A specialist maker of educational robots, selling through hobby and teaching dealers, needs a desktop humanoid robot kit with sixteen servo modules. Its buyers are hobbyists, schools and clubs. They build the robot on a table, program it from a PC or drive it by infrared remote, then take it apart and build other figures from the same modules. Dealers need spares that fit any robot of the range.

The robot walks, kicks and raises its hands above its head on a smooth table or floor, indoors and dry. Beginners will make it fall often. It must run without a cable and recharge without being taken apart. The owner has hand tools only, and does no soldering, gluing or cutting.

| Need | Target or limit |
|---|---|
| Volume | 5,000 kits a year |
| Standing, arms down | at most 330 mm high, 210 wide, 120 deep |
| Mass with battery | at most 1.4 kg |
| Load on each hand, arm straight out | 50 g |
| Speed of any joint, unloaded | 60° within 0.25 s |
| Running time at an average of 15 W | 0.4 h |
| Recharging in the robot | within 6 h |
| Mains adapter, supplied | 12 V, 5.5 x 2.1 mm barrel plug |
| PC lead, supplied | serial, 3.5 mm three-pole plug |
| Falls from standing onto a table | 50 without a broken part |

## Design

**Sixteen joints in 330 mm**

Walking takes five joints a leg: hip roll and pitch, knee, ankle pitch and roll. Three an arm, two at the shoulder and an elbow, raise a hand above the head. That uses all sixteen. Nothing is left for turning the hips, so the robot has to turn by shuffling. I accept that.

A separate skeleton with servos fixed inside would carry every load twice, and the owner could not regroup it. So the modules are the skeleton, joined by short plastic links, with covers only where they also do a job.

The obvious hip puts one module above the other, and the ankle likewise. The cases have round ends of 10.6 mm radius, so each pair would need at least 21.2 mm between its axes. I let the axes cross instead, with the roll module lying behind the joint. Ankle to floor is 21 mm, shin 63, thigh 59, and the head's top is 150 above the hips: 293 mm. Stacked pairs would make it 335, over the limit, with the weight higher too.

The shin holds two modules. End to end they would take 2 x 40.4 = 81 mm. Side by side, head to tail and 27 mm apart, they take 63.

**What one leg has to carry**

I aim for 1.25 kg. On one leg, the free leg (about 0.3 kg) hangs 62 mm from the bearing hip, and trunk and arms (about 0.7 kg) 31 mm from it. That is 1 kg at 40 mm, so 1.0 x 9.81 x 0.040 = 0.39 N m of hip roll. A crouch with the knee 40 mm ahead of the weight asks about the same of the knee. The ankle sees 1.25 x 9.81 x 0.020 = 0.25 N m when the weight strays 20 mm. An arm held straight out with 50 g at its tip, 147 mm from the shoulder, needs about 0.13 N m.

I rate a module at 40 % of stall for short spells of walking. A 15.5 mm brushed motor gives 6.8 mN m at stall. Four spur meshes of 13:37, 10:47, 10:40 and 10:32 make 171:1, which at about 67 % efficiency gives 0.78 N m at stall and 0.31 rated. That suits arms and ankles but not hips and knees. Changing only the first mesh to 10:40 keeps its centre distance of 7.5 mm and makes 241:1, with 1.08 N m at stall and 0.43 rated. Using 241:1 everywhere would slow the arms to 315 degrees a second for torque they do not need. So six modules are strong and ten standard, in the same case.

**A module that is also a bone**

The case is 51 x 27.6 x 37.5 mm and offers four ways to join it. The shaft has a five-sided end at the top and a two-sided lug in an open slot. The far end has a fixed socket for a square plate, and four ears take long M2 bolts. Because the plate is square, one plate joint serves knee and elbow.

At 1.08 N m the output teeth carry 1,080 / 8 = 135 N. On a 4.15 mm face at module 0.5, with a form factor of 0.25, the root sees 260 MPa. Nylon teeth would break, so all gears after the brass motor pinion are case-hardened steel. At 80,000 modules a year I have them metal injection moulded. The output gear and shaft are one piece, since a limb's whole bending moment passes through it. Its two journals are ground and run in sintered bronze bushes with 0.03 mm of play.

The three case parts are glass-filled nylon mouldings. The middle one needs a slide for the slot, so the slot widens towards the round end. The socket's four small lands have no draft, so that the plate does not rock. A hollow potentiometer on the module's board reads the shaft directly. Dry indoor use lets me leave out seals.

**Links, feet and trunk**

The links carry stall torque through small sections, so they are glass-filled nylon as well. Covers, soles, hands and frame are ABS, which moulds flat and takes knocks. The visor is polycarbonate, tinted so that it hides the remote control's receiver but lets infrared through.

The ankles stand 62 mm apart. Each sole reaches 19 mm inward and 41 outward, which leaves 24 mm between the feet. The robot must shift its weight at least 12 mm sideways before it can lift a foot. The foot module bolts to a wall at the heel, and its front lugs stand on two rests, so the wall does not carry the foot alone.

The frame is one moulding. Hip modules bolt through its back wall to nuts. The shoulder modules stand back to back on a spine 16 mm wide, where nuts would be hard to hold, so eight brass inserts take those bolts. Wherever modules are bolted to frame, shin shell or sole, two keys between the ears take the torque.

**Power and leads**

Six AAA nickel-metal hydride cells of 800 mAh hold 7.2 x 0.8 = 5.8 Wh, or 0.38 h at 15 W: too little. Seven hold 6.7 Wh, or 0.45 h before losses. The pack lies flat in a controller box on the back, behind the shoulders.

Each limb has one chain of four-core leads outside the modules, with a loop at every joint that leaves about 15 mm of slack at the end of its range. Five stalled motors in a leg draw 5 x 1.2 = 6 A. The plugs bear 6.5 A a pin, and the fuse trips at 6 A. The head's lead has its own keying, because it carries 5 V and must not enter a bus socket.

**Building and mending it**

Modules, controller, head board and the frame's inserts arrive finished. The owner bolts the hip modules to the frame, builds each leg from the shin outward and hangs it on the hip. Then come shoulder modules, head, chest cover, controller and arms. A whole limb comes off with one cross screw and its lead. Changing the pack is slower: four screws, then the lid and the board have to come out.

**Against the brief**

- Size: met. It stands 293 mm high, about 185 wide with the arm leads and 105 deep over the heel bolts, against 330, 210 and 120.
- Mass: 1.25 kg by estimate, so met on paper; to be weighed. At 1.4 kg one-leg standing would ask 0.44 N m of the hip, just over its rating, so a robot near that needs a lower hip gearing.
- Hand load: met, 0.13 N m against 0.31. With 50 g held close in each hand, one-leg standing rises to about 0.42 N m at the hip against 0.43, which is tight. A loaded arm stretched out over the free leg exceeds that, and so does the knee in the 40 mm crouch, so the stored poses must avoid both.
- Speed: met, 0.19 s for the strong modules and 0.15 s for the others, against 0.25.
- Running time: not shown. The pack's 0.25 ohm leaves 0.42 h against 0.4, if the cells still give 800 mAh at 1.9 A. That is to be tested at walking currents; if it falls below 0.4 h, the pack needs larger cells.
- Recharging: met. The charger gives 0.22 A for at most five hours of the six, 1.1 Ah into 0.8.
- Adapter and PC lead: met, with a jack for each in the controller.
- Hands above the head: met. At 150° of shoulder roll the wrist is 85 + 104 x cos 30° = 175 mm above the hips, the head's top 150.
- Owner's tools: met, with screwdriver and small spanner.
- Regrouping and spares: met by shape, since every module fits all sixteen places. The two gearings look alike from outside and need a mark.
- Volume: the moulded and sintered pieces suit it; tooling is not costed.
- Walking, kicking and the 50 falls: to be tested. The sums above stop at stall, so a fall's shock on teeth and joints must be worked out first.

I know the weak spots. Gear play adds up to perhaps 1.5° at each output, to be measured. The ankle has its full 25° of roll only between 0 and 20° of pitch. There are no brakes, so the robot sags when switched off. No end stops exist either: the controller's firmware, which isn't part of this design yet, must keep the ranges, and the power switch is the only hard stop. A wrong command can trap a finger at full torque, and end stops wouldn't prevent that: each module's firmware must cut its motor on overload, which the shunt on its board allows.

design.py (build123d, millimetres) builds the pieces and their assembly, and ends with product, the parts list, where each made piece names the folder of its shop programs. Its other words: bodies: what moves as one, the first standing still; joins: how the copies of a body hold; joints: a tree, each at 0 in the pose drawn; couples: gears, screws, belts and cables; cables: drawn only; order: each copy with the way it comes from, and how far; show: about six seconds of the product at work; yearly: how many are made in a year; spec: the ratings, loads, sizes and flows of such a product; drives: what moves each axis; tools: tool points with their payload; balances: it walks, flies, swims or balances; tolerances: datums, sizes and fits that matter, by piece. Part 1 of 3:

FILE: design.py
"""Desktop humanoid kit robot: sixteen servo modules, plug-in joints, moulded frame and covers."""

import functools
import math
from bisect import bisect
from dataclasses import dataclass
from itertools import accumulate

from build123d import *


DRAFT = 0.6  # least draft of moulded walls, degrees
SIDES = (1, -1)  # left, right
CUT = Mode.SUBTRACT
LEAD_IN = 0.3  # chamfer on seats, pilots and shaft ends

# Fasteners. Machine screws are locked by a nylon patch on the thread, which is left undrawn
M2_HOLE, M2_HEAD, NUT_FLATS, NUT_HIGH = 2.2, 4.0, 4.0, 1.6
HUB_SCREW_HEAD = (3.5, 1.3)  # JIS B 1111 pan head, which passes between a spanner's jaws
NUT_TRAP = NUT_FLATS + 0.05  # the least nut is 4.32 across its corners
INSERT_D, INSERT_LONG = 3.0, 4.0  # the frame's are set hot: 3.0 is the root of a knurl 3.3 across, which is left undrawn
INSERT_HOLE, INSERT_DEEP = 2.92, INSERT_LONG + 1.0
SMALL_HOLE, SMALL_PILOT, SMALL_SEAT = 1.8, 1.25, 3.4  # for 1.6 thread-forming screws
COVER_HOLE, COVER_PILOT, COVER_BOSS = 2.4, 1.75, 5.0  # for 2.2 thread-forming screws

# Servo module. Origin on the output axis in the middle of the slot, +X to the socket, +Z to the shaft's end.
CASE_R, CASE_END, CASE_CORNER, CASE_WALL = 10.6, 35.6, 2.5, 1.1
TOP, SEAM, SLOT, BOTTOM = 17.0, 8.2, 2.8, -20.5
LUG_TOP, PAD_TOP, EAR_TOP = 15.0, 11.0, -17.0
CEILING, HAUNCH, FLOOR, DECK, WELL = 15.7, 14.0, -19.2, 7.0, 4.0  # levels inside
EAR_X, EAR_Y, EAR_R = (13.0, 30.0), 11.7, 2.1
EARS = [(x, s * EAR_Y) for x in EAR_X for s in SIDES]
RIB_FROM, RIB_TO, RIB_Y, RIB_R = 14.7, 28.4, 12.4, 1.8  # raised panel on each flank
FRONT_SCREWS = [(RIB_FROM + RIB_R, s * CASE_R) for s in SIDES]
REAR_SCREWS = [(CASE_END - CASE_CORNER, s * (CASE_R - CASE_CORNER)) for s in SIDES]
LID_SCREW, LID_SEAT = (31.0, -3.2), 15.3
SLOT_APEX, SLOT_NOSE, SLOT_END = 7.3, 1.5, 11.6  # the V-shaped back of the slot
RECESS_D, DIAL_D, DIAL_DEEP, DIAL_TICKS = 9.6, 12.4, 0.3, 12
SOCKET_BACK, SOCKET_END, SOCKET_TOP, SOCKET_Y, SOCKET_WALL = 34.5, 40.4, 7.2, 7.2, 1.6
PLATE, PLATE_THICK, PLATE_X = 12.0, 2.7, 36.25  # square plate of a joint, in the socket
PLATE_PLAY, PLATE_SQUEEZE, PLATE_LANDS = 0.02, 0.04, (4.6, 5.6)  # the slot is shallower than the plate, so that the nuts clamp it
GATE_GROOVE = (4.4, 0.55)  # width, and depth behind the plate: room in the socket for the vestige of the plate's gate
SOCKET_SCREWS = [(37.7, s * 7.1) for s in SIDES]
SOCKET_SIDE = SOCKET_SCREWS[0][1] + M2_HOLE / 2 + SOCKET_WALL
PORT_X, PORT_WIDE, PORT_DEEP, PORT_HIGH, PORT_FACE = 23.45, 9.9, 6.0, 4.8, CASE_R  # 4-way bus socket, 2 mm pitch
BOARD_THICK = 1.0
BOARD_UNDER = EAR_TOP + PORT_HIGH
BOARD_TOP, PORT_Z = BOARD_UNDER + BOARD_THICK, EAR_TOP + PORT_HIGH / 2
BOARD_POSTS = [(0.0, s * 8.3) for s in SIDES]
KEY_HIGH, KEY_PLAY = 1.4, 0.02  # what a module is bolted to has two keys that lie between its ears

# Output shaft and its bushes
PENTAGON_R, SHAFT_TOP, JOURNAL_TOP = 3.1, 17.5, 12.7
SHOULDER_TOP, SHOULDER_D, COLLAR_D, WHEEL_RIM_D, WHEEL_WEB, SHAFT_CORE = 10.7, 8.2, 8.8, 12.2, 1.3, 2.6
LUG_FLATS, LUG_HIGH, LUG_FOOT_D, LUG_FOOT = 3.6, 5.44, 6.4, -3.8  # a spanner lies between the collar and the lug's foot
STUB_STEP, STUB_END = -8.9, -11.7
SHAFT_INSERT_HOLE, SHAFT_INSERT_D = 2.96, 2.9  # its brass thread insert is pressed in cold, and the hard hole flattens its knurl
KNURL_D, KNURL_ROOT, KNURL_LONG, KNURL_TEETH = 3.1, 2.6, 2.0, 18  # straight, round the middle of the insert
UPPER_BUSH = (7.0, 11.0, 1.9)  # bore, seat, length; shut in between the case and the shaft's shoulder
LOWER_BUSH = (4.5, 8.0, 4.9)  # shut in between the housing and the potentiometer
UPPER_BUSH_Z, LOWER_BUSH_Z, LOWER_SEAT = JOURNAL_TOP - UPPER_BUSH[2], -WELL - LOWER_BUSH[2], 2.8
BUSH_PRESS, BUSH_PLAY = 0.08, 0.03
JOURNAL_D, STUB_D = UPPER_BUSH[0] - BUSH_PLAY, LOWER_BUSH[0] - BUSH_PLAY  # both are ground
DECK_R = 9.33  # the lower deck's rim bears in the lower case
POT_WIDE, POT_HIGH, POT_ROTOR, POT_BORE, POT_FLAT = 11.0, 2.1, 6.0, 4.0, 1.5  # mid-track with the flat to +X

# Gear train, from the motor on: module, pinion teeth, wheel teeth.
MESH_1 = {False: (0.3, 13, 37), True: (0.3, 10, 40)}  # standard and strong modules
MESH_2, MESH_3, MESH_4 = (0.25, 10, 47), (0.3, 10, 40), (0.5, 10, 32)
SHIFT, BACKLASH = 0.35, 0.05  # pinions are shifted out by that share of the module, wheels in
WHEEL_Z = {1: (12.4, 13.8), 2: (10.7, 12.2), 3: (8.4, 10.5), 4: (WELL + 0.05, SEAM)}
PIN_OFFSETS = (3.0, -2.6, 3.05, 0.0)  # y of the third, second and first gear and of the motor
PIN_TOP, PIN_SEAT_PLAY, GEAR_PLAY = 15.8, 0.02, 0.05
PIN_SIZES = {3: (1.5, 14), 2: (1.2, 10), 1: (1.2, 8)}  # diameter, length; each is shut in between two blind holes
MOTOR_D, MOTOR_LONG, MOTOR_BOSS, MOTOR_SHAFT, MOTOR_TAB_X, MOTOR_SCREW_Y = 15.5, 18.0, 5.0, 1.5, 5.6, 5.0
MOTOR_SEAT = MOTOR_BOSS + PIN_SEAT_PLAY  # it pilots the motor's boss, which sets the first mesh
MOTOR_TAB_HOLE = 1.6
MOTOR_FLAT = 0.6  # from the axis of its D-cut shaft
PINION_Z, PINION_LONG, PINION_BORE = 11.6, 2.8, MOTOR_SHAFT - 0.015


def gear_axes():
    """Where the output shaft (4), the three gears and the motor (0) stand, from the centre distances."""
    axes = {4: (0.0, 0.0)}
    for stage, (m, pinion, wheel), y in zip((3, 2, 1, 0), (MESH_4, MESH_3, MESH_2, MESH_1[False]), PIN_OFFSETS):
        x0, y0 = axes[stage + 1]
        axes[stage] = (x0 + math.sqrt((m * (pinion + wheel) / 2) ** 2 - (y - y0) ** 2), y)
    return axes


AXES = gear_axes()
MOTOR_X = AXES[0][0]
MOTOR_SCREWS = [(MOTOR_X, s * MOTOR_SCREW_Y) for s in SIDES]
MOTOR_TABS = [(MOTOR_X + s * MOTOR_TAB_X, 0.0) for s in SIDES]
PLUG_IN, PLUG_OUT, LEAD_D = 4.6, 1.2, 1.3  # the leads are flat, four cores of 0.35 mm2
LEAD_BEND = 3 * LEAD_D

# Skeleton. Trunk frame: origin between the hips, +X left, +Y back, +Z up.
HIP_X, SHOULDER_X, SHOULDER_Z = 31.0, 73.0, 85.0
LINK = 59.0  # thigh and upper arm: a module and a plate joint
SHORT_REACH, LONG_REACH = 14.6, 27.5  # cross joints: from the spanner's axis to the face of the driving module
SHIN_ALONG, SHIN_ACROSS = 57.0, 27.0  # the shin's two modules lie head to tail
SHIN = math.hypot(SHIN_ALONG, SHIN_ACROSS)
SHIN_LEAN = math.degrees(math.atan2(SHIN_ACROSS, SHIN_ALONG))
ANKLE_Z = 21.0
MOUNT_Y = SHORT_REACH + TOP - BOTTOM  # the wall behind a hip or foot module
SPINE_X = SHOULDER_X - LONG_REACH - TOP + BOTTOM

HIP_ROLL, ANKLE_ROLL = {1: 7.0, -1: -6.0}, {1: 10.0, -1: -9.0}
HIP_PITCH, KNEE, TRUNK_LEAN = {1: 42.0, -1: 13.0}, {1: 35.0, -1: 58.0}, 2.5
TOE_DOWN = {1: 3.5, -1: 0.0}
ANKLE_PITCH = {s: KNEE[s] - HIP_PITCH[s] - TRUNK_LEAN - TOE_DOWN[s] for s in SIDES}
UPRIGHT_PITCH = 4.0  # the ankle pitch at which the foot has its whole roll
SHOULDER_PITCH, SHOULDER_ROLL, ELBOW = {1: -45.0, -1: 1.0}, {1: 20.0, -1: 23.0}, {1: 86.0, -1: 85.0}

# Joints. Origin on the spanner's axis, jaws to +X, neck to -X
SPANNER_THICK, JAW_Y, JAW_TIP, JAW_GAP, NECK_WIDE = LUG_HIGH - 0.04, 5.1, 3.6, LUG_FLATS + 0.04, 7.0
THROAT, HUB_D, HUB_NOSE, TRAP_HIGH = 6.2, RECESS_D - 0.3, 13.0, 1.3
FLANGE_D, FLANGE_THICK = DIAL_D - 0.4, 1.4  # it hoops the socket, and meets the dial's floor in a fall

# Hand, in the forearm module's length and height
HAND_WIDE, HAND_WALL, WRIST_X, HAND_BACK, HAND_HEEL = 26.5, 3.6, 44.8, 6.3, -17.0
KNUCKLE_X, FINGER_TIP, FINGER_GROOVES = 80.5, (88.5, -16.5), 3

# Shin covers. Origin on the ankle axis, +X back, +Y up, +Z outward
COVER_WALL, SHIELD_WALL, SHIELD_EDGE = 1.8, 2.3, 19.4
SHIELD = [(-19.2, 2.0), (-31.8, 30.5), (-25.0, 73.5)]  # bottom, crease and top of the front face
SHIN_BACK = [(10.0, 62.0, 0), (17.5, 60.5, 3), (27.5, 42.0, 14), (28.5, 28.0, 6), (9.0, 19.0, 6), (9.0, -9.0, 8.5), (-7.0, -9.0, 8.5)]
KNEE_WINDOW = 2 * CASE_R + 1.6

# Sole. Origin on the floor under the ankle
SOLE_INNER, SOLE_OUTER, TOE_Y, SOLE_TOP, SOLE_EDGE, SOLE_DECK, SOLE_RIM = -19.0, 41.0, -48.0, 5.5, 4.5, 4.0, 2.5
ANKLE_WELL, ANKLE_WELL_FLOOR = (SOLE_INNER + 0.4, -7.5, -13.5, 10.5), 2.0  # room for the shin when the ankle rolls inward
HEEL_WALL, HEEL_TOP, GUSSET, GUSSET_TOP = 2.5, 36.5, 2.0, 16.0
SPARE_HOLES = {1: (-14.0, -8.0, 2.0, 36.0), -1: (-8.0,)}  # x of the heel wall's free holes, in the upper and the lower row of bolts
REST_Y, REST_WIDE, REST_TOP = (17.5, 26.0), 2.4, ANKLE_Z - EAR_Y - EAR_R  # the foot module's front lugs stand on two rests
DRIVER_SLOT = (13.0, 5.2)  # under the ankle's cross screw

# Frame, chest and controller. They are drawn with +X left, +Y up and +Z forward, so Z is minus the trunk's Y.
WAIST_Z, BULKHEAD, BACK_WALL = -20.0, 2.0, 2.3  # WAIST_Z: where chest, frame and controller meet
TRUNK_X, BAY_BOTTOM, SHELF_Y, ARCH_Y, ARCH_Z, BULKHEAD_TOP = 48.8, 5.0, 45.3, 33.0, -26.0, 100.5
SPINE_Y, SPINE_Z, MAST_Y, MAST_Z = (49.0, 80.0), 16.4, 102.0, 7.0
HIP_WINDOW = (18.0, 32.0, 5.8)  # bottom, top and width of the way to a hip module's outer socket
KEEL_Y, KEEL_Z, KEEL_THICK, MAST_WALL = 30.0, 8.0, 2.9, 4.4
CHEST_SCREWS, NECK_SCREWS = [(0.0, 59.5), (0.0, 67.5)], [(s * 2.6, 96.0) for s in SIDES]
CHEST_WALL, CHEST_EDGE_Y, SHOULDER_OPENING, SHOULDER_SWELL = 2.0, 29.0, 11.5, 7.0
CHEST_ROWS = [  # height, half width, depth in front of the waist plane, fullness
    (12, 44, 17, 2.8), (22, 46.5, 26, 3.2), (30, 48, 33, 4), (40, 49.2, 39.5, 5), (50, 49.8, 44.5, 6), (62, 50, 48, 6.5), (75, 50, 49.5, 6.5),
    (85, 50, 49, 6.5), (93, 50, 47.5, 6.5), (99, 49.3, 44.2, 6.5), (103, 47.5, 40, 6.3), (105.5, 45, 35.5, 6), (107, 41.5, 30.5, 5.5), (107.5, 38, 26, 5),
]
BADGE, BADGE_DEEP = (17.0, 35.0, 67.0, 82.0), 0.5  # recess on the left breast
BELLY = [(0, 14.0, 40), (22, 17.5, 14), (37, CHEST_EDGE_Y, 4)]  # half of the lower edge, from the front
BOX_Y, BOX_SEAM_Z, BOX_BACK_Z, BOX_CORNER = (45.5, 103.5), -39.8, -53.0, 5.0
BOX_POSTS = [(s * 42.0, y) for s in SIDES for y in (52.5, 96.5)]
LID_SCREWS, BOX_SCREWS = BOX_POSTS[::3], BOX_POSTS[1:3]  # one diagonal shuts the controller, the other holds it on the frame
BOX_WALL, BOX_CORE, TONGUE_HIGH = 2.0, 3.2, 1.2  # a tongue at each corner of the box enters the lid
CONTROL_THICK, CONTROL_SIZE = 1.6, (92.0, 53.6)
BOX_MID = sum(BOX_Y) / 2
BATTERY, BATTERY_CELLS, FOAM = (74.0, 45.0, 11.0), 7, (30.0, 14.0)  # seven AAA cells in a sleeve
FOAM_Y = 5.0  # clear of the legs of the battery's socket
# On the controller board, seen from behind with its origin in the middle
CONTROL_PORTS = {"left arm": (-22.0, 1), "head": (0.0, 1), "right arm": (22.0, 1), "left leg": (-7.0, -1), "right leg": (7.0, -1)}
CONTROL_PORT_FACE = (BOX_Y[1] - BOX_Y[0]) / 2 - COVER_WALL
BUTTONS, LAMPS, POWER_SWITCH, MICROPHONE = [(-31.0, 5.0), (-31.0, -5.0)], [(-39.5, 5.0), (-39.5, -5.0)], (25.0, -21.5), (-27.0, -18.0)
CHARGE_JACK, SERIAL_JACK, BATTERY_PLUG = (TRUNK_X - 1.0, -7.0), (TRUNK_X - 2.3, 8.0), (14.0, -11.0)
BUTTON_HIGH, BUTTON_DISH, SWITCH_HIGH, SWITCH_TRAVEL, SOUNDER = 13.0, (9.0, 0.8), 15.0, 4.0, (-31.0, 14.5)
JACK_LEGS, SWITCH_LEGS = [(-13.7, 0.0), (-7.7, 0.0), (-10.7, 4.7)], [(k * 4.7, 0.0) for k in (-1, 0, 1)]
JACK_HOLE, SWITCH_HOLE = 2.6, 1.8
POWER_PORT, POWER_PITCH, POWER_HOLE, POWER_PLUG_OUT = (11.8, 8.5, 10.0), 3.96, 1.7, 3.0  # the battery's 3-way socket: wide, high, deep
POWER_LEGS = [(1.5 - POWER_PORT[2], k * POWER_PITCH) for k in (-1, 0, 1)]  # plus, thermistor, minus

# Head, in the trunk frame
HEAD_X, HEAD_Y, HEAD_Z, HEAD_SEAM, HEAD_CORNER, HEAD_WALL = 22.0, (-23.5, 6.0), (110.0, 150.0), 131.0, 7.0, 1.7
CHIN_Z, CHIN_LEAN = 119.5, 10.0
NECK_X, NECK_THICK, NECK_RIB, NECK_BOTTOM = 7.0, 3.2, 4.5, 88.5
VISOR_SCREWS = [(s * 13.2, -14.5) for s in SIDES]
VISOR_BOSS_Z, VISOR_SPIGOT = 141.0, 1.2  # the visor's two posts enter the shell's
HEAD_BOARD, HEAD_BOARD_Y, HEAD_BOARD_Z = (32.0, 29.0, 1.2), -6.0, 117.0
SENSOR = (18.0, 9.0, 12.0)  # infrared distance sensor
SENSOR_Z, HEAD_PORT_Z = 141.0, 123.0


# Sketches and features that many pieces use


def discs(centres, d):
    with BuildSketch() as sketch:
        with Locations(*centres):
            Circle(d / 2)
    return sketch.sketch


def disc(d, x=0.0, y=0.0):
    return discs([(x, y)], d)


def outline(*corners):
    """A polygon through (x, y) or (x, y, corner radius), with its face up."""
    if sum(a[0] * b[1] - a[1] * b[0] for a, b in zip(corners, corners[1:] + corners[:1])) < 0:
        corners = corners[::-1]
    with BuildSketch() as sketch:
        Polygon(*(c[:2] for c in corners), align=None)
        for x, y, radius in (c for c in corners if len(c) > 2 and c[2]):
            fillet(sketch.vertices().sort_by_distance((x, y, 0))[0], radius)
    return sketch.sketch


def pad(x0, x1, y0, y1, radius=0.0):
    return outline((x0, y0, radius), (x1, y0, radius), (x1, y1, radius), (x0, y1, radius))


def stadium(x0, x1, radius):
    with BuildSketch() as sketch:
        with Locations(((x0 + x1) / 2, 0)):
            SlotOverall(x1 - x0, 2 * radius)
    return sketch.sketch


def bullet(radius, x1, corner=0.0):
    """Round about the origin, square at x1."""
    with BuildSketch() as sketch:
        Circle(radius)
        add(outline((0, -radius), (x1, -radius, corner), (x1, radius, corner), (0, radius)))
    return sketch.sketch


def d_shape(d, flat):
    """A disc with a flat on its +X side."""
    with BuildSketch() as sketch:
        Circle(d / 2)
        add(pad(flat, d, -d, d), mode=CUT)
    return sketch.sketch


def polygons(centres, radius, sides, rotation=0.0):
    with BuildSketch() as sketch:
        with Locations(*centres):
            RegularPolygon(radius, sides, rotation=rotation)
    return sketch.sketch


def hexagons(centres, flats, rotation=0.0):
    return polygons(centres, flats / math.sqrt(3), 6, rotation)


def tapered(sketch, z0, z1, draft=DRAFT, plane=Plane.XY):
    """The sketch extruded from z0 to z1 of a plane, narrowing on its way."""
    solids = []
    for face in sketch.faces():
        solid = Solid.extrude(face, (0, 0, z1 - z0))
        if draft:
            walls = [f for f in solid.faces() if abs(f.normal_at().Z) < 0.5]
            solid = solid.draft(walls, Plane.XY, math.copysign(draft, z1 - z0))
        solids.append(solid.moved(plane.location * Pos(0, 0, z0)))
    return solids


def boss(sketch, z0, z1, draft=DRAFT, plane=Plane.XY, mode=Mode.ADD):
    add(tapered(sketch, z0, z1, draft, plane), mode=mode)


def pocket(sketch, z0, z1, draft=DRAFT, plane=Plane.XY):
    add(tapered(sketch, z0, z1, draft, plane), mode=CUT)


def lead_in(centres, d, z, way, plane=Plane.XY):
    """Countersinks holes of that diameter, which run that way from the height z."""
    pocket(discs(centres, d + 2 * LEAD_IN), z, z + way * LEAD_IN, 45, plane)


def pilot(sketch, z0, z1, plane=Plane.XY):
    """A short straight boss with a chamfered end."""
    shoulder = z1 - math.copysign(LEAD_IN, z1 - z0)
    boss(sketch, z0, shoulder, 0, plane)
    boss(sketch, shoulder, z1, 45, plane)


def rim_at(part, z):
    """The outer edges of the flat face at that height."""
    return [e for f in part.faces().filter_by(Plane.XY) if abs(f.center().Z - z) < 1e-3 for e in f.outer_wire().edges()]


def polar(radius, degrees):
    return radius * math.cos(math.radians(degrees)), radius * math.sin(math.radians(degrees))


def tip_radius(module, teeth, shift):
    return module * (teeth / 2 + 1 + shift)


def gear_outline(module, teeth, shift):
    """Involute spur teeth of 20 degrees, each flank and each root one arc; the first tooth lies on +X."""
    pressure = math.radians(20)
    pitch = module * teeth / 2
    base, tip = pitch * math.cos(pressure), tip_radius(module, teeth, shift)
    root = tip - 2.25 * module
    thick = module * (math.pi / 2 + 2 * shift * math.tan(pressure)) - BACKLASH / 2

    def half(r):
        roll = math.acos(min(base / r, 1))
        return math.degrees(thick / 2 / pitch + math.tan(pressure) - pressure - math.tan(roll) + roll)

    foot = max(base, root + 0.25 * module)
    flank = (foot, (2 * foot + tip) / 3, tip)
    edges = []
    for k in range(teeth):
        at, following = k * 360 / teeth, (k + 1) * 360 / teeth
        edges += [
            Edge.make_three_point_arc(*(polar(r, at - half(r)) for r in flank)),
            Edge.make_line(polar(tip, at - half(tip)), polar(tip, at + half(tip))),
            Edge.make_three_point_arc(*(polar(r, at + half(r)) for r in flank[::-1])),
            Edge.make_three_point_arc(polar(foot, at + half(foot)), polar(root, (at + following) / 2), polar(foot, following - half(foot))),
        ]
    return Face(Wire(edges))


def pinion_of(mesh):
    return gear_outline(mesh[0], mesh[1], SHIFT)


def wheel_of(mesh):
    return gear_outline(mesh[0], mesh[2], -SHIFT)


ALONG_X = Plane.YZ  # sketch axes y, z
ALONG_Y = Plane.ZX  # sketch axes z, x


# The servo module


def flank_panel():
    return pad(RIB_FROM, RIB_TO, -RIB_Y, RIB_Y, RIB_R)


def ear_bars():
    """Each bar ends in two ears."""
    with BuildSketch() as sketch:
        with Locations(*((x, 0) for x in EAR_X)):
            SlotCenterToCenter(2 * EAR_Y, 2 * EAR_R, rotation=90)
    return sketch.sketch


def module_keys(place, span=(-RIB_Y, RIB_Y)):
    """The two keys for a module that stands there; they lie along its flanks, from ear to ear. span: the y of their outer faces."""
    for y in span:
        pilot(pad(EAR_X[0] + EAR_R + KEY_PLAY, EAR_X[1] - EAR_R - KEY_PLAY, math.copysign(CASE_R, y), y), BOTTOM, BOTTOM + KEY_HIGH, Plane(place))


def make_upper_case():
    crown_end, inner = CASE_END - 0.3, CASE_R - CASE_WALL
    with BuildPart() as case:
        boss(stadium(-CASE_R, crown_end, CASE_R), SEAM, TOP, 1)
        fillet(rim_at(case, TOP), 1.6)
        boss(pad(RIB_TO - 6, CASE_END, -CASE_R + 0.1, CASE_R - 0.1, CASE_CORNER - 0.1), SEAM, PAD_TOP, 0)
        boss(flank_panel(), SEAM, LUG_TOP)
        boss(ear_bars(), SEAM, LUG_TOP)
        # scallops for the heads of bolts and screws
        pocket(discs(EARS, M2_HEAD + 0.6), TOP, LUG_TOP, 0)
        pocket(discs(FRONT_SCREWS, SMALL_SEAT), TOP, LUG_TOP, 0)
        pocket(discs(REAR_SCREWS, SMALL_SEAT + 0.1), TOP, PAD_TOP)
        pocket(disc(SMALL_SEAT, *LID_SCREW), TOP, LID_SEAT, 0)
        # gear chamber
        with BuildSketch() as chamber:
            add(stadium(-inner, crown_end - CASE_WALL, inner))
            add(discs(REAR_SCREWS, SMALL_SEAT + 2), mode=CUT)
            add(discs(FRONT_SCREWS, SMALL_SEAT), mode=CUT)
        pocket(chamber.sketch, SEAM, HAUNCH)
        pocket(stadium(0, LID_SCREW[0] - 2.8, inner - 2), HAUNCH, CEILING, 0)
        pocket(disc(5.3, MOTOR_X), HAUNCH, CEILING, 0)
        boss(disc(UPPER_BUSH[1] + 2.6), CEILING, UPPER_BUSH_Z)
        boss(disc(3.4, *AXES[3]), CEILING, WHEEL_Z[1][0])
        boss(discs([AXES[2], AXES[1]], 3.4), CEILING, HAUNCH, 0)
        for stage, (d, _) in PIN_SIZES.items():
            pocket(disc(d + PIN_SEAT_PLAY, *AXES[stage]), SEAM, PIN_TOP + 0.2, 0)
            lead_in([AXES[stage]], d + PIN_SEAT_PLAY, WHEEL_Z[1][0] if stage == 3 else HAUNCH, 1)
        # bush seat, recess and angle dial
        pocket(disc(UPPER_BUSH[1]), UPPER_BUSH_Z, JOURNAL_TOP, 0)
        lead_in([(0, 0)], UPPER_BUSH[1], UPPER_BUSH_Z, 1)
        pocket(disc(RECESS_D), TOP, JOURNAL_TOP)
        pocket(disc(DIAL_D), TOP, TOP - DIAL_DEEP, 0)
        with BuildSketch(Plane.XY.offset(TOP - DIAL_DEEP)):
            with PolarLocations(RECESS_D / 2 + 0.3, DIAL_TICKS):
                Rectangle(1.8, 0.8)
        extrude(amount=-0.3, mode=CUT)
        pocket(discs(EARS, M2_HOLE), SEAM, TOP, 0)
        pocket(discs([*FRONT_SCREWS, *REAR_SCREWS, LID_SCREW], SMALL_HOLE), SEAM, TOP, 0)
    return case.part


def slot_back(thick):
    """The V-shaped wall behind the slot, between the walls of the lower case."""
    y = CASE_R - 1.4
    x = SLOT_APEX + (SLOT_END - SLOT_APEX) * (y - SLOT_NOSE) / (CASE_R - SLOT_NOSE)
    face = [(x, -y), (SLOT_APEX, -SLOT_NOSE), (SLOT_APEX, SLOT_NOSE), (x, y)]
    return face, [(px + thick, py) for px, py in face[::-1]]


def slot_wedge(reach=CASE_R + 1):
    """The slot opens towards the round end, so that its slide comes out."""
    high = SLOT + (reach + SLOT_END) * math.tan(math.radians(DRAFT))
    return tapered(pad(-RIB_Y, RIB_Y, -high, high), -reach, SLOT_END, DRAFT, ALONG_X)


def motor_room():
    with BuildSketch() as sketch:
        add(pad(RIB_FROM + 0.1, SOCKET_BACK, -CASE_R + 1.3, CASE_R - 1.3, 1))
        add(discs(REAR_SCREWS, 2 * CASE_CORNER - 0.8), mode=CUT)
        add(discs(FRONT_SCREWS, 2 * RIB_R + 0.4), mode=CUT)
        add(disc(3.2, *AXES[2]), mode=CUT)
    return sketch.sketch.faces().sort_by(SortBy.AREA)[-1]


def socket_room():
    """T-slot for a joint's plate and neck, with grooves for the two retaining screws. Four lands without draft hold the plate's faces."""
    roof, lean = PLATE / 2 - PLATE_SQUEEZE, PLATE * math.tan(math.radians(DRAFT))
    x0, x1, half, relief = PLATE_X - PLATE_PLAY / 2, PLATE_X + PLATE_THICK + PLATE_PLAY / 2, PLATE / 2 + lean, lean + 0.06
    (x, y), (wide, deep) = SOCKET_SCREWS[0], GATE_GROOVE
    with BuildSketch() as slot:
        add(pad(x0 - relief, x1 + relief, -half, half))
        with Locations((x, 0)):
            SlotCenterToCenter(2 * y, M2_HOLE + lean, rotation=90)
    with BuildPart() as room:
        boss(slot.sketch, -PLATE / 2, roof)
        for face, way in ((x0, -1), (x1, 1)):
            land = outline((roof, face), (0.6 - PLATE / 2, face), (-PLATE / 2, face + way * relief), (roof, face + way * relief))
            for s in SIDES:
                pocket(land, s * PLATE_LANDS[0], s * PLATE_LANDS[1], 0, ALONG_Y)
        boss(pad(PLATE_X + 1, SOCKET_END + 0.5, -NECK_WIDE / 2 - 0.25, NECK_WIDE / 2 + 0.25), -PLATE / 2, NECK_WIDE / 2 + 0.15)
        boss(pad(PLATE_X - deep - lean / 2, PLATE_X + 1, -wide / 2, wide / 2, 0.3), -PLATE / 2, wide / 2)
    return room.part


def socket_outline():
    x, _ = SOCKET_SCREWS[0]
    half = [(CASE_END + 0.05, SOCKET_SIDE), (x + 1.0, SOCKET_SIDE, 0.6), (SOCKET_END, SOCKET_Y, 0.6)]
    return outline(*half, *((p[0], -p[1], *p[2:]) for p in half[::-1]))


def make_middle_housing():
    well_r = tip_radius(MESH_4[0], MESH_4[2], -SHIFT) + 0.25
    lip_r, port = CASE_R - CASE_WALL - 0.1, (PORT_X - PORT_WIDE / 2 - 0.05, PORT_X + PORT_WIDE / 2)
    with BuildPart() as housing:
        boss(bullet(CASE_R, CASE_END + 0.05, CASE_CORNER), SLOT, SEAM)
        boss(flank_panel(), SLOT, SEAM)
        # lower deck, the slot between the decks and its back
        face, back = slot_back(1.7)
        deck = outline((0, 0.25 - face[-1][1]), *((x + 0.6, y - math.copysign(0.25, y)) for x, y in face), (0, face[-1][1] - 0.25))
        boss(deck, -SLOT, -WELL, 0)
        with BuildSketch() as rim:
            Circle(DECK_R)
            add(pad(4, CASE_R, -CASE_R, CASE_R), mode=CUT)
        pilot(rim.sketch, -SLOT, -WELL)
        add(slot_wedge(), mode=CUT)
        boss(outline(*face, *back), SLOT + 0.2, -WELL - LOWER_SEAT)
        boss(disc(3.4, *AXES[3]), SLOT + 0.2, 0.6, 0)
        # fixed socket
        boss(socket_outline(), SLOT, SOCKET_TOP)
        boss(pad(CASE_END - 1, CASE_END + 0.5, -SOCKET_SIDE, SOCKET_SIDE), SLOT, SOCKET_TOP)
        boss(socket_outline(), SLOT, -PLATE / 2)
        boss(pad(SOCKET_BACK, PLATE_X + 0.5, -5.4, 5.4), SLOT, -PLATE / 2)
        boss(pad(SOCKET_BACK + 0.55, PLATE_X + 0.5, -7.4, 7.4), SLOT, -PLATE / 2)
        add(socket_room(), mode=CUT)
        pocket(discs(SOCKET_SCREWS, M2_HOLE), PLATE / 2 - 0.5, SOCKET_TOP, 0)
        # lips that locate the upper case, well of the output gear, room for the motor
        with BuildSketch() as lips:
            add(stadium(-lip_r, CASE_END - 0.4 - CASE_WALL, lip_r))
            add(stadium(-well_r, CASE_END - 0.4 - CASE_WALL - lip_r + well_r, well_r), mode=CUT)
            add(pad(0, CASE_END - 6, -CASE_R, CASE_R), mode=CUT)
            add([pad(CASE_END - 7, CASE_END, s * 3.2, s * CASE_R) for s in SIDES], mode=CUT)
        boss(lips.sketch, SEAM, SEAM + 0.8, 0)
        pocket(bullet(well_r, RIB_FROM - 1.1, 1.5), SEAM, WELL)
        pocket(disc(COLLAR_D + 0.4), SLOT, WELL, 0)
        pocket(motor_room(), SLOT, DECK)
        pocket(disc(MOTOR_SEAT, MOTOR_X), DECK, SEAM, 0)
        lead_in([AXES[0]], MOTOR_SEAT, DECK, 1)
        pocket(discs(MOTOR_SCREWS, SMALL_HOLE), DECK, SEAM, 0)
        boss(disc(3.1, *AXES[1]), SEAM, WHEEL_Z[2][0] - 0.2, 0)
        boss(disc(3.6, *LID_SCREW), SEAM, HAUNCH)
        pocket(disc(SMALL_PILOT, *LID_SCREW), HAUNCH, SEAM + 0.2, 0)
        # bush seat, ribbed to the slot's back; posts and tongues that hold the board down
        boss(disc(LOWER_BUSH[1] + 2.6), -WELL, -WELL - LOWER_SEAT, 0)
        for s in SIDES:
            boss(pad(3.5, SLOT_APEX + 1.6, s * 2.0, s * 3.2), -WELL, -WELL - LOWER_SEAT, 0)
        pocket(disc(LOWER_BUSH[1]), -WELL - LOWER_SEAT, -WELL, 0)
        lead_in([(0, 0)], LOWER_BUSH[1], -WELL - LOWER_SEAT, 1)
        pocket(disc(LUG_FOOT_D + 0.4), -WELL, -SLOT, 0)
        for x, y in BOARD_POSTS:
            boss(pad(x - 2, x + 2, y * 0.84, y * 1.02), -WELL, BOARD_TOP)
        for s in SIDES:
            boss(pad(*port, s * (CASE_R - 0.9), s * RIB_Y, 0.8), SLOT, BOARD_TOP)
        for stage, (d, long) in PIN_SIZES.items():
            pocket(disc(d + PIN_SEAT_PLAY, *AXES[stage]), HAUNCH, PIN_TOP - long, 0)
            lead_in([AXES[stage]], d + PIN_SEAT_PLAY, {3: WELL, 2: SEAM, 1: WHEEL_Z[2][0] - 0.2}[stage], -1)
        pocket(discs(FRONT_SCREWS + REAR_SCREWS, SMALL_HOLE), SLOT, SEAM, 0)
    return housing.part


def make_lower_case():
    inner = CASE_R - 1.15
    with BuildPart() as case:
        boss(bullet(CASE_R, CASE_END, CASE_CORNER), EAR_TOP, BOTTOM, 1)
        fillet(rim_at(case, BOTTOM), 1.2)
        boss(flank_panel(), EAR_TOP, BOTTOM + 1.5, 0)
        boss(ear_bars(), EAR_TOP, BOTTOM)
        boss(bullet(CASE_R, CASE_END, CASE_CORNER), EAR_TOP, SLOT)
        boss(discs(FRONT_SCREWS, 2 * RIB_R - 0.02), EAR_TOP, SLOT)
        # room for board and motor
        with BuildSketch() as room:
            add(bullet(inner, CASE_END - 1.15))
            add([pad(x - 1.9, CASE_END, y - math.copysign(2.2, y), y * 1.5, 1.5) for x, y in REAR_SCREWS], mode=CUT)
            add(discs(FRONT_SCREWS, 2 * RIB_R - 0.2), mode=CUT)
        pocket(room.sketch, SLOT, FLOOR)
        for x, y in BOARD_POSTS:
            boss(pad(x - 0.6, x + 0.6, y * 0.85, y * 1.17), FLOOR, BOARD_UNDER)
        # steps for the slot and the socket, windows for the bus sockets
        pocket(pad(-2 * CASE_R, SLOT_END, -2 * CASE_R, 2 * CASE_R), SLOT, -SLOT)
        pocket(pad(SOCKET_BACK - 1, SOCKET_END, -5.55, 5.55), SLOT, -PLATE / 2 - 0.1)
        pocket(pad(SOCKET_BACK + 0.4, SOCKET_END, -7.55, 7.55), SLOT, -PLATE / 2 - 0.1)
        pocket(pad(PORT_X - PORT_WIDE / 2 - 0.25, PORT_X + PORT_WIDE / 2 + 0.25, -2 * CASE_R, 2 * CASE_R), SLOT, EAR_TOP)
        pocket(discs(EARS, M2_HOLE), BOTTOM, EAR_TOP, 0)
        pocket(discs(EARS, M2_HOLE + 0.4), EAR_TOP, EAR_TOP - LEAD_IN, 33)  # guides the long bolt
        pocket(discs(FRONT_SCREWS + REAR_SCREWS, SMALL_PILOT), SLOT, SLOT - 5, 0)
    return case.part


def make_output_shaft(stock=0.0):
    """Steel, in one piece with the last wheel. stock: what the mould leaves on the two journals for grinding."""
    low, high = WHEEL_Z[4]
    with BuildPart() as shaft:
        boss(wheel_of(MESH_4), low, high, 0)
        pocket(disc(WHEEL_RIM_D), high, low + WHEEL_WEB, 0)
        boss(disc(SHOULDER_D), low + WHEEL_WEB, SHOULDER_TOP)
        fillet(shaft.edges().filter_by_position(Axis.Z, low + WHEEL_WEB - 0.01, low + WHEEL_WEB + 0.01).filter_by(GeomType.CIRCLE), 0.5)
        pilot(disc(JOURNAL_D + 2 * stock), SHOULDER_TOP, JOURNAL_TOP)
        boss(polygons([(0, 0)], PENTAGON_R, 5), JOURNAL_TOP, SHAFT_TOP)
        chamfer(rim_at(shaft, SHAFT_TOP), LEAD_IN)
        # lug, between the collar and its foot
        boss(disc(COLLAR_D), low, LUG_HIGH / 2, 0)
        boss(disc(COLLAR_D - 0.2), LUG_HIGH / 2, -LUG_HIGH / 2)
        for s in SIDES:
            pocket(pad(-COLLAR_D, COLLAR_D, s * LUG_FLATS / 2, s * COLLAR_D), LUG_HIGH / 2, -LUG_HIGH / 2, 0)
        pilot(disc(LUG_FOOT_D), -LUG_HIGH / 2, LUG_FOOT)
        pocket(disc(M2_HOLE), -LUG_FLATS, LUG_FLATS, 0, ALONG_Y)
        # lower journal, and the end that slides in the potentiometer
        boss(disc(STUB_D + 3.4 * stock), LUG_FOOT, STUB_STEP, DRAFT if stock else 0)
        chamfer(rim_at(shaft, STUB_STEP), 0.2)
        pilot(d_shape(POT_BORE - 0.01, POT_FLAT - 0.005), STUB_STEP, STUB_END)
        pocket(disc(SHAFT_INSERT_HOLE), SHAFT_TOP, SHAFT_TOP - INSERT_LONG, 0)
        pocket(disc(SHAFT_CORE), SHAFT_TOP - INSERT_LONG, low)
    return shaft.part


def compound_gear(stage, wheel, pinion, hub=0.0):
    """A wheel with the next mesh's pinion under it; the origin is on the pin, at the module's z = 0."""
    low, high = WHEEL_Z[stage]
    foot = WHEEL_Z[stage + 1][0] - 0.1 * (stage < 3)
    with BuildPart() as gear:
        boss(wheel_of(wheel), low, high, 0)
        boss(pinion_of(pinion), low, foot, 0)
        if hub:
            boss(disc(hub), high, WHEEL_Z[2][1])
        pocket(disc(PIN_SIZES[stage][0] + GEAR_PLAY), foot, TOP, 0)
    return gear.part


def make_first_gear():
    return compound_gear(1, MESH_1[False], MESH_2)


def make_strong_first_gear():
    return compound_gear(1, MESH_1[True], MESH_2)


def make_second_gear():
    return compound_gear(2, MESH_2, MESH_3)


def make_third_gear():
    """Its hub passes the second gear and bears on the upper case."""
    return compound_gear(3, MESH_3, MESH_4, hub=2.6)


def motor_pinion(mesh):
    with BuildPart() as pinion:
        boss(pinion_of(mesh), 0, PINION_LONG, 0)
        pocket(d_shape(PINION_BORE, MOTOR_FLAT), 0, PINION_LONG, 0)
    return pinion.part


def make_pinion():
    return motor_pinion(MESH_1[False])


def make_strong_pinion():
    return motor_pinion(MESH_1[True])


def bush(bore, seat, long):
    """Each chamfer ends in a flat, for the punch."""
    inner, outer, flat = bore / 2, (seat + BUSH_PRESS) / 2, 0.15
    end = [(outer, LEAD_IN), (outer - flat, LEAD_IN), (outer - flat - 0.2, 0), (inner, 0)]
    with BuildPart() as ring:
        with BuildSketch(Plane.XZ):
            add(outline(*end, *((r, long - z) for r, z in end[::-1])))
        revolve(axis=Axis.Z)
    return ring.part


def make_upper_bush():
    return bush(*UPPER_BUSH)


def make_lower_bush():
    return bush(*LOWER_BUSH)


def module_board_outline():
    wing, neck, tail = (PORT_X - PORT_WIDE / 2 + 0.2, PORT_X + PORT_WIDE / 2 - 0.2), CASE_R - 2.1, 5.2
    half = [(wing[0], neck, 0.5), (wing[0], PORT_FACE), (wing[1], PORT_FACE), (wing[1], neck, 0.5), (30.6, neck), (30.6, tail, 0.5), (CASE_END - 1.6, tail)]
    with BuildSketch() as sketch:
        Circle(neck)
        add(outline((0, neck), *half, *((p[0], -p[1], *p[2:]) for p in half[::-1]), (0, -neck)))
        add(discs([(0, 0), (MOTOR_X, 0)], 5.0), mode=CUT)
    return sketch.sketch


def make_module_board():
    """Its parts face the floor of the lower case, so it is fitted face down."""
    with BuildPart() as board:
        extrude(module_board_outline(), BOARD_THICK)
        pocket(discs(MOTOR_TABS, MOTOR_TAB_HOLE), 0, BOARD_THICK, 0)
    return board.part


# Bought parts of the module


def make_motor():
    """Origin in the front face, shaft to +Z."""
    with BuildPart() as motor:
        boss(disc(MOTOR_D), 0, -MOTOR_LONG, 0)
        chamfer(motor.edges().filter_by(GeomType.CIRCLE), 0.4)
        boss(disc(MOTOR_BOSS), 0, 1.2, 0)
        boss(disc(4.4), -MOTOR_LONG, -MOTOR_LONG - 1.2, 0)
        for x, _ in MOTOR_TABS:
            boss(pad(x - MOTOR_X - 0.15, x - MOTOR_X + 0.15, -0.7, 0.7), -MOTOR_LONG, -MOTOR_LONG - 2.6, 0)
        pocket(disc(MOTOR_D - 4), -3, -MOTOR_LONG + 3, 0)
        pocket(disc(MOTOR_SHAFT + 0.06), 1.2, -MOTOR_LONG + 0.5, 0)
        pocket(discs([(0, y) for _, y in MOTOR_SCREWS], 1.6), 0, -2.5, 0)
    return motor.part


def make_motor_rotor():
    with BuildPart() as rotor:
        boss(disc(MOTOR_SHAFT), PINION_Z - DECK, -MOTOR_LONG + 0.6, 0)
        pilot(d_shape(MOTOR_SHAFT, MOTOR_FLAT), PINION_Z - DECK, PINION_Z + PINION_LONG - DECK)
        boss(disc(MOTOR_D - 4.6), -3.1, -MOTOR_LONG + 3.1, 0)
    return rotor.part


def make_potentiometer():
    with BuildPart() as body:
        boss(bullet(POT_WIDE / 2, 6.5, 0.5), 0, POT_HIGH, 0)
        pocket(disc(POT_ROTOR + 0.1), 0, POT_HIGH, 0)
        pocket(disc(POT_ROTOR + 2.1), 0.65, 1.55, 0)
    return body.part


def make_potentiometer_rotor():
    with BuildPart() as rotor:
        boss(disc(POT_ROTOR), 0.1, POT_HIGH, 0)
        boss(disc(POT_ROTOR + 2), 0.7, 1.5, 0)
        pocket(d_shape(POT_BORE, POT_FLAT), 0, POT_HIGH, 0)
    return rotor.part


def make_socket(sensor=False):
    """4 ways at 2 mm pitch. Origin in the middle of the mouth; the plug comes from +Z."""
    with BuildPart() as socket:
        boss(pad(-PORT_WIDE / 2, PORT_WIDE / 2, -PORT_HIGH / 2, PORT_HIGH / 2), 0, -PORT_DEEP, 0)
        pocket(plug_outline(sensor), 0, -PLUG_IN, 0)
    return socket.part


def plug_outline(sensor):
    """Two bevelled corners are the key. The head's 5 V lead has another, so that it fits no bus socket."""
    x, y = PORT_WIDE / 2 - 0.6, PORT_HIGH / 2 - 0.6
    if sensor:
        return outline((-x, -y), (x - 0.7, -y), (x, 0.7 - y), (x, y - 0.7), (x - 0.7, y), (-x, y))
    return outline((-x, -y), (x, -y), (x, y - 0.7), (x - 0.7, y), (0.7 - x, y), (-x, y - 0.7))


def make_plug(sensor=False):
    with BuildPart() as plug:
        boss(plug_outline(sensor), -PLUG_IN, 0.2, 0)
        boss(pad(-PORT_WIDE / 2 + 0.2, PORT_WIDE / 2 - 0.2, -PORT_HIGH / 2 + 0.3, PORT_HIGH / 2 - 0.3), 0.2, PLUG_OUT, 0)
    return plug.part


def pan_screw(d, long, head, high, point):
    with BuildPart() as screw:
        with BuildSketch(Plane.XZ):
            Polygon((0, -long), (d * (0.1 if point > d / 2 else 0.38), -long), (d / 2, point - long), (d / 2, 0), (head / 2, 0), (head / 2, high * 0.5), (head * 0.32, high), (0, high), align=None)
        revolve(axis=Axis.Z)
        with BuildSketch(Plane.XY.offset(high)):
            Rectangle(head * 0.52, head * 0.12)
            Rectangle(head * 0.12, head * 0.52)
        extrude(amount=-high * 0.6, mode=CUT)
    return screw.part


def make_machine_screw(d, long):
    return pan_screw(d, long, 2 * d, 0.8 * d, 0.12 * d)


def make_hub_screw(long):
    return pan_screw(2, long, *HUB_SCREW_HEAD, 0.24)


def make_tapping_screw(d, long):
    return pan_screw(d, long, 1.9 * d, 0.83 * d, 0.8 * d)


def make_nut():
    with BuildPart() as nut:
        extrude(hexagons([(0, 0)], NUT_FLATS), NUT_HIGH)
        Hole(1.0)
    return nut.part


def make_insert():
    with BuildPart() as insert:
        Cylinder(INSERT_D / 2, INSERT_LONG, align=(Align.CENTER, Align.CENTER, Align.MAX))
        Hole(1.0)
    return insert.part


def make_shaft_insert():
    with BuildPart() as insert:
        pilot(disc(SHAFT_INSERT_D), 0, -INSERT_LONG)
        top, bottom = (KNURL_LONG - INSERT_LONG) / 2, -(KNURL_LONG + INSERT_LONG) / 2
        boss(disc(KNURL_D), top, bottom, 0)
        with BuildSketch() as grooves:
            with PolarLocations(KNURL_D / 2, KNURL_TEETH):
                RegularPolygon((KNURL_D - KNURL_ROOT) / 2, 4)
        pocket(grooves.sketch, top, bottom, 0)
        Hole(1.0)
    return insert.part


def make_pin(stage):
    d, long = PIN_SIZES[stage]
    with BuildPart() as pin:
        Cylinder(d / 2, long, align=(Align.CENTER, Align.CENTER, Align.MIN))
        chamfer(pin.edges().filter_by(GeomType.CIRCLE), d / 10)
    return pin.part


# Joints and hand


def spanner(neck, throat):
    """Jaws for a shaft's lug and a trap for the nut of the cross screw; half of it lies each side of z = 0. neck: its outline on the +Y side."""
    half = [*neck, (JAW_TIP, JAW_Y, 0.8), (JAW_TIP, JAW_GAP / 2 + 0.4), (JAW_TIP - 1.2, JAW_GAP / 2), (-throat, JAW_GAP / 2)]
    with BuildSketch() as sketch:
        add(outline(*half, *((p[0], -p[1], *p[2:]) for p in half[::-1])))
        add([pad(s * NUT_TRAP / 2, s * (NUT_TRAP / 2 + 1), -JAW_Y + 0.5, -JAW_Y - TRAP_HIGH) for s in SIDES])
    boss(sketch.sketch, -SPANNER_THICK / 2, SPANNER_THICK / 2, 0)
    for z in (s * SPANNER_THICK / 2 for s in SIDES):
        pocket(outline((z, JAW_TIP - 0.5), (z, JAW_TIP), (z - math.copysign(LEAD_IN, z), JAW_TIP)), -JAW_Y, JAW_Y, 0, ALONG_Y)
    pocket(disc(M2_HOLE), -JAW_Y, JAW_Y, 0, ALONG_Y)


def joint_plate(x0, draft):
    """With draft it is thicker in the middle, so that it still fills the slot at the lands."""
    swell = PLATE_LANDS[0] * math.tan(math.radians(draft))
    for s in SIDES:
        boss(pad(x0 - swell, x0 + PLATE_THICK + swell, -PLATE / 2, PLATE / 2, LEAD_IN), 0, s * PLATE / 2, draft)


def on_hub(reach, z):
    """Where a height of the driving module lies along a cross joint."""
    return z - TOP - reach


def hub_core(reach):
    """Five-sided socket, on the shaft's own taper, and the hole of the axial screw.
    The shoulder's is turned half round, so that the hanging arm finds its potentiometer at mid-track."""
    end, roof = on_hub(reach, JOURNAL_TOP + 0.1), on_hub(reach, SHAFT_TOP)
    lean = (roof + THROAT) * -2 * math.tan(math.radians(DRAFT))
    socket, mouth = (polygons([(0, 0)], PENTAGON_R + extra, 5, 180 * (reach == LONG_REACH)) for extra in (0.01, LEAD_IN))
    return tapered(socket, end, roof, DRAFT, ALONG_X) + tapered(mouth, end, end + LEAD_IN, 45, ALONG_X) + tapered(disc(M2_HOLE + lean), roof, -THROAT, DRAFT, ALONG_X)


def cross_joint(reach):
    """From the five-sided end of one module to the lug of the next, whose axis it crosses."""
    flange = on_hub(reach, TOP - DIAL_DEEP + 0.1)
    with BuildPart() as joint:
        spanner([(1 - SHORT_REACH, JAW_Y)], THROAT)
        pilot(disc(HUB_D), -HUB_NOSE, on_hub(reach, JOURNAL_TOP + 0.1), ALONG_X)
        boss(disc(HUB_D), -HUB_NOSE, 0.7 - HUB_NOSE, 45, ALONG_X)
        boss(disc(FLANGE_D), flange, flange + FLANGE_THICK, 0, ALONG_X)
        add(hub_core(reach), mode=CUT)
    return joint.part


def make_cross_joint():
    return cross_joint(SHORT_REACH)


def make_shoulder_joint():
    return cross_joint(LONG_REACH)


def make_plate_joint():
    """From the fixed socket of one module to the lug of the next. The plate is square, so it serves knee and elbow."""
    plate = PLATE_X - LINK
    with BuildPart() as joint:
        spanner([(plate + 1, NECK_WIDE / 2), (-10, NECK_WIDE / 2, 3), (-6, JAW_Y, 3)], COLLAR_D / 2 + 0.2)
        joint_plate(plate, 0)
        for s in SIDES:
            pocket(pad(plate + PLATE_THICK + 1, -7, -1.3, 1.3, 1), s * SPANNER_THICK / 2, s * 1.2, 0)
    return joint.part


def on_finger(share, depth):
    """A point that lies a share of the way along the finger, and depth behind its outer face."""
    return KNUCKLE_X + (FINGER_TIP[0] - KNUCKLE_X) * share - depth, HAND_BACK + (FINGER_TIP[1] - HAND_BACK) * share


def make_hand():
    inside = HAND_BACK - HAND_WALL
    knuckle, tip = on_finger(HAND_WALL / (HAND_BACK - FINGER_TIP[1]), HAND_WALL + 0.2), on_finger(1.03, HAND_WALL + 0.2)
    profile = outline((WRIST_X, HAND_HEEL, 1), (WRIST_X, HAND_BACK, 4), (KNUCKLE_X, HAND_BACK, 5), (*FINGER_TIP, 1.5), (*tip, 1.2), (*knuckle, 2), (WRIST_X + HAND_WALL, inside, 2), (WRIST_X + HAND_WALL, HAND_HEEL, 1.5))
    with BuildPart() as hand:
        for s in SIDES:
            boss(profile, 0, s * HAND_WIDE / 2)
            fillet(rim_at(hand, s * HAND_WIDE / 2), 0.7)
        for s in SIDES:
            boss(pad(PLATE_X + 1, WRIST_X + 1, -NECK_WIDE / 2, NECK_WIDE / 2), 0, s * NECK_WIDE / 2)
            pocket(pad(PLATE_X + PLATE_THICK + 0.4, WRIST_X - 0.3, -1.7, 1.7, 0.6), s * NECK_WIDE / 2, s * 0.9, 0)
        joint_plate(PLATE_X, DRAFT)
        for k in range(FINGER_GROOVES):
            z = HAND_WIDE * ((k + 1) / (FINGER_GROOVES + 1) - 0.5)
            pocket(outline(on_finger(0.45, 0.6), on_finger(0.45, -1), on_finger(0.88, -1), on_finger(0.88, 0.6)), z - 0.5, z + 0.5, 0)
    return hand.part


# Shin and foot

SHIN_PLACES = (Rot(0, 0, 90 + SHIN_LEAN), Pos(0, SHIN) * Rot(0, 0, SHIN_LEAN - 90))  # ankle module, knee module
SHIN_BOLTS = [tuple((place * Pos(*ear)).position)[:2] for place in SHIN_PLACES for ear in EARS]

SHIN_CASE_SCREWS = [tuple((place * Pos(*screw)).position)[:2] for place in SHIN_PLACES for screw in FRONT_SCREWS]


def shield_line(behind, radius):
    """The front face of the shin, or a line that far behind it."""
    bottom, crease, top = SHIELD
    return [(bottom[0] + 1.09 * behind, bottom[1], 0), (crease[0] + 1.04 * behind, crease[1] + 0.1 * behind, radius), (top[0] + behind, top[1], 0)]


def shin_side(behind):
    top = SHIELD[2][1]
    with BuildSketch() as sketch:
        add(outline(*shield_line(behind, 12 - behind), (-15, top, 3), (-9, SHIN, 0), *SHIN_BACK))
        add(disc(KNEE_WINDOW, 0, SHIN), mode=CUT)
        fillet([v for v in sketch.vertices() if abs(math.hypot(v.X, v.Y - SHIN) - KNEE_WINDOW / 2) < 0.01], 1)
    return sketch.sketch


def make_left_shin_shell():
    """The inner side plate with the shield in front."""
    outside, bosses = BOTTOM - COVER_WALL, BOTTOM - 4.7
    with BuildPart() as shell:
        boss(shin_side(0), BOTTOM, outside, 0)
        boss(outline(*shield_line(0, 12), *shield_line(SHIELD_WALL, 10)[::-1]), BOTTOM, SHIELD_EDGE)
        # keys for the two modules, and bosses with traps for the nuts
        for place in SHIN_PLACES:
            module_keys(place)
        boss(discs(SHIN_BOLTS, 6.9), outside, bosses, 1)
        pocket(hexagons(SHIN_BOLTS, NUT_TRAP + 0.03, SHIN_LEAN + 20), bosses, SHIN_NUT_Z, 1)
        pocket(outline(*((SHIN_BOLTS[k][0], SHIN_BOLTS[k][1] + dy) for k, dy in ((3, 1.3), (3, -1.3), (7, -1.3), (7, 1.3)))), bosses, SHIN_NUT_Z, 1)
        pocket(discs(SHIN_BOLTS, M2_HOLE), bosses, BOTTOM, 0)
    return shell.part


SHIN_NUT_Z = BOTTOM - 2.9


def make_right_shin_shell():
    return mirror(make_left_shin_shell(), Plane.XY)


def make_left_cheek():
    with BuildPart() as cheek:
        boss(shin_side(SHIELD_WALL), TOP, TOP + COVER_WALL, 0)
        pilot(discs(SHIN_BOLTS, M2_HEAD + 0.45), TOP, LUG_TOP)  # they enter the modules' scallops
        pocket(discs(SHIN_CASE_SCREWS, SMALL_SEAT), LUG_TOP, TOP, 0)  # room for the heads of the case screws beside them
        pocket(discs(SHIN_BOLTS, M2_HOLE), LUG_TOP, TOP + COVER_WALL, 0)
        pocket(disc(RECESS_D + 1), TOP, TOP + COVER_WALL, 0)
    return cheek.part


def make_right_cheek():
    return mirror(make_left_cheek(), Plane.XY)


HEEL_HOLES = [*((x, ANKLE_Z + y) for x, y in EARS), *((x, ANKLE_Z + s * EAR_Y) for s, row in SPARE_HOLES.items() for x in row)]  # x, z
HEEL_Y = MOUNT_Y + HEEL_WALL


def heel_back(z):
    return HEEL_Y - (z - SOLE_EDGE) * math.tan(math.radians(DRAFT))


def make_left_sole():
    plan = outline((SOLE_INNER, TOE_Y, 5), (SOLE_OUTER, TOE_Y, 5), (SOLE_OUTER, HEEL_Y, 1), (SOLE_INNER, HEEL_Y, 1))
    with BuildPart() as sole:
        boss(plan, SOLE_EDGE, 0, 1.5)
        pocket(outline((TOE_Y - 1, -1), (TOE_Y - 1, 3.6), (TOE_Y + 6.5, -1)), SOLE_INNER - 1, SOLE_OUTER + 1, 0, ALONG_X)
        pocket(outline((HEEL_Y + 1, -1), (HEEL_Y + 1, SOLE_EDGE + 0.6), (HEEL_Y - 4, 0, 7), (HEEL_Y - 12, 0), (HEEL_Y - 12, -1)), SOLE_INNER - 1, SOLE_OUTER + 1, 0, ALONG_X)
        boss(plan, SOLE_EDGE, SOLE_TOP, 0)
        fillet(rim_at(sole, SOLE_TOP), 0.8)
        # heel wall, square to the sole where the foot module bears on it, and its two gussets
        with BuildPart() as heel:
            boss(pad(SOLE_INNER, SOLE_OUTER, MOUNT_Y - 14, HEEL_Y, 1), SOLE_EDGE, HEEL_TOP)
            pocket(outline((MOUNT_Y - 15, SOLE_EDGE), (MOUNT_Y - 15, HEEL_TOP), (MOUNT_Y, HEEL_TOP), (MOUNT_Y, GUSSET_TOP), (MOUNT_Y - 3, 8, 9), (MOUNT_Y - 13, SOLE_EDGE)), SOLE_INNER, SOLE_OUTER, 0, ALONG_X)
            pocket(outline((SOLE_INNER + GUSSET, HEEL_TOP), (SOLE_INNER + SOLE_RIM, SOLE_EDGE), (SOLE_OUTER - SOLE_RIM, SOLE_EDGE), (SOLE_OUTER - GUSSET, HEEL_TOP)), 15 - MOUNT_Y, -MOUNT_Y, 0, Plane.XZ)
        pocket(discs(HEEL_HOLES, M2_HOLE), -MOUNT_Y, -HEEL_Y, 0, Plane.XZ)
        # the deck lies inside a raised edge
        left, right, toe, back = SOLE_INNER + SOLE_RIM, SOLE_OUTER - SOLE_RIM, TOE_Y + SOLE_RIM, MOUNT_Y - 3
        pocket(outline((left, toe, 2.5), (right, toe, 2.5), (right, back), (left, back)), SOLE_TOP, SOLE_DECK, 3)
        pocket(pad(*ANKLE_WELL, 3), SOLE_EDGE, ANKLE_WELL_FLOOR, 40)
        pocket(pad(SOLE_INNER - 1, *ANKLE_WELL[1:]), SOLE_TOP, SOLE_EDGE, 0)
        # the foot module's seat, and the way to the ankle's screw
        module_keys(Plane.XZ.location * Pos(0, ANKLE_Z, -SHORT_REACH - TOP), (SOLE_EDGE - ANKLE_Z, RIB_Y))
        for x in EAR_X:
            boss(pad(x - REST_WIDE / 2, x + REST_WIDE / 2, *REST_Y, 0.5), SOLE_DECK, REST_TOP)
        pocket(stadium(-DRIVER_SLOT[0] / 2, DRIVER_SLOT[0] / 2, DRIVER_SLOT[1] / 2), SOLE_DECK, 0)
    return sole.part


def make_right_sole():
    return mirror(make_left_sole(), Plane.YZ)


# Trunk

HIP_BOLTS = [(s * HIP_X + y, x) for s in SIDES for x, y in EARS]
SPINE_INSERTS = [(SHOULDER_Z - x, y) for x, y in EARS]  # y, z of the frame
FRAME_BACK = -MOUNT_Y - BACK_WALL


def hip_bay():
    """The room for the two hip modules, open to the front and below."""
    return tapered(pad(2 - TRUNK_X, TRUNK_X - 2, -20, SHELF_Y - 2, 1.5), WAIST_Z, -MOUNT_Y)


def hip_arches():
    side = outline((-20, WAIST_Z + 1), (-20, ARCH_Z), (ARCH_Y - 2, ARCH_Z, 5), (ARCH_Y + 0.5, WAIST_Z + 1))
    return tapered(side, -TRUNK_X - 3, TRUNK_X + 3, 0, ALONG_X)


def hip_window(s, reach=TRUNK_X):
    (low, high, wide), z = HIP_WINDOW, PORT_Z - SHORT_REACH - TOP
    return tapered(pad(low, high, z - wide / 2, z + wide / 2, 1.5), s * (TRUNK_X - 3), s * reach, 0, ALONG_X)


def spine_room():
    """Cored from behind; its thick corners take the inserts."""
    x, (low, high) = SPINE_X - 1.8, SPINE_Y
    with BuildSketch() as lower:
        add(pad(-x, x, low + 1.8, high - 1.8))
        for end, reach in ((low, SHOULDER_Z - EAR_X[1] + 2.6), (high, SHOULDER_Z - EAR_X[0] - 2.6)):
            add([pad(s * (SPINE_X - INSERT_LONG), s * SPINE_X, end, reach) for s in SIDES], mode=CUT)
    return tapered(lower.sketch, WAIST_Z, SPINE_Z - 2) + tapered(pad(-x, x, high, MAST_Y - 1.8, 1), WAIST_Z, MAST_Z - MAST_WALL)
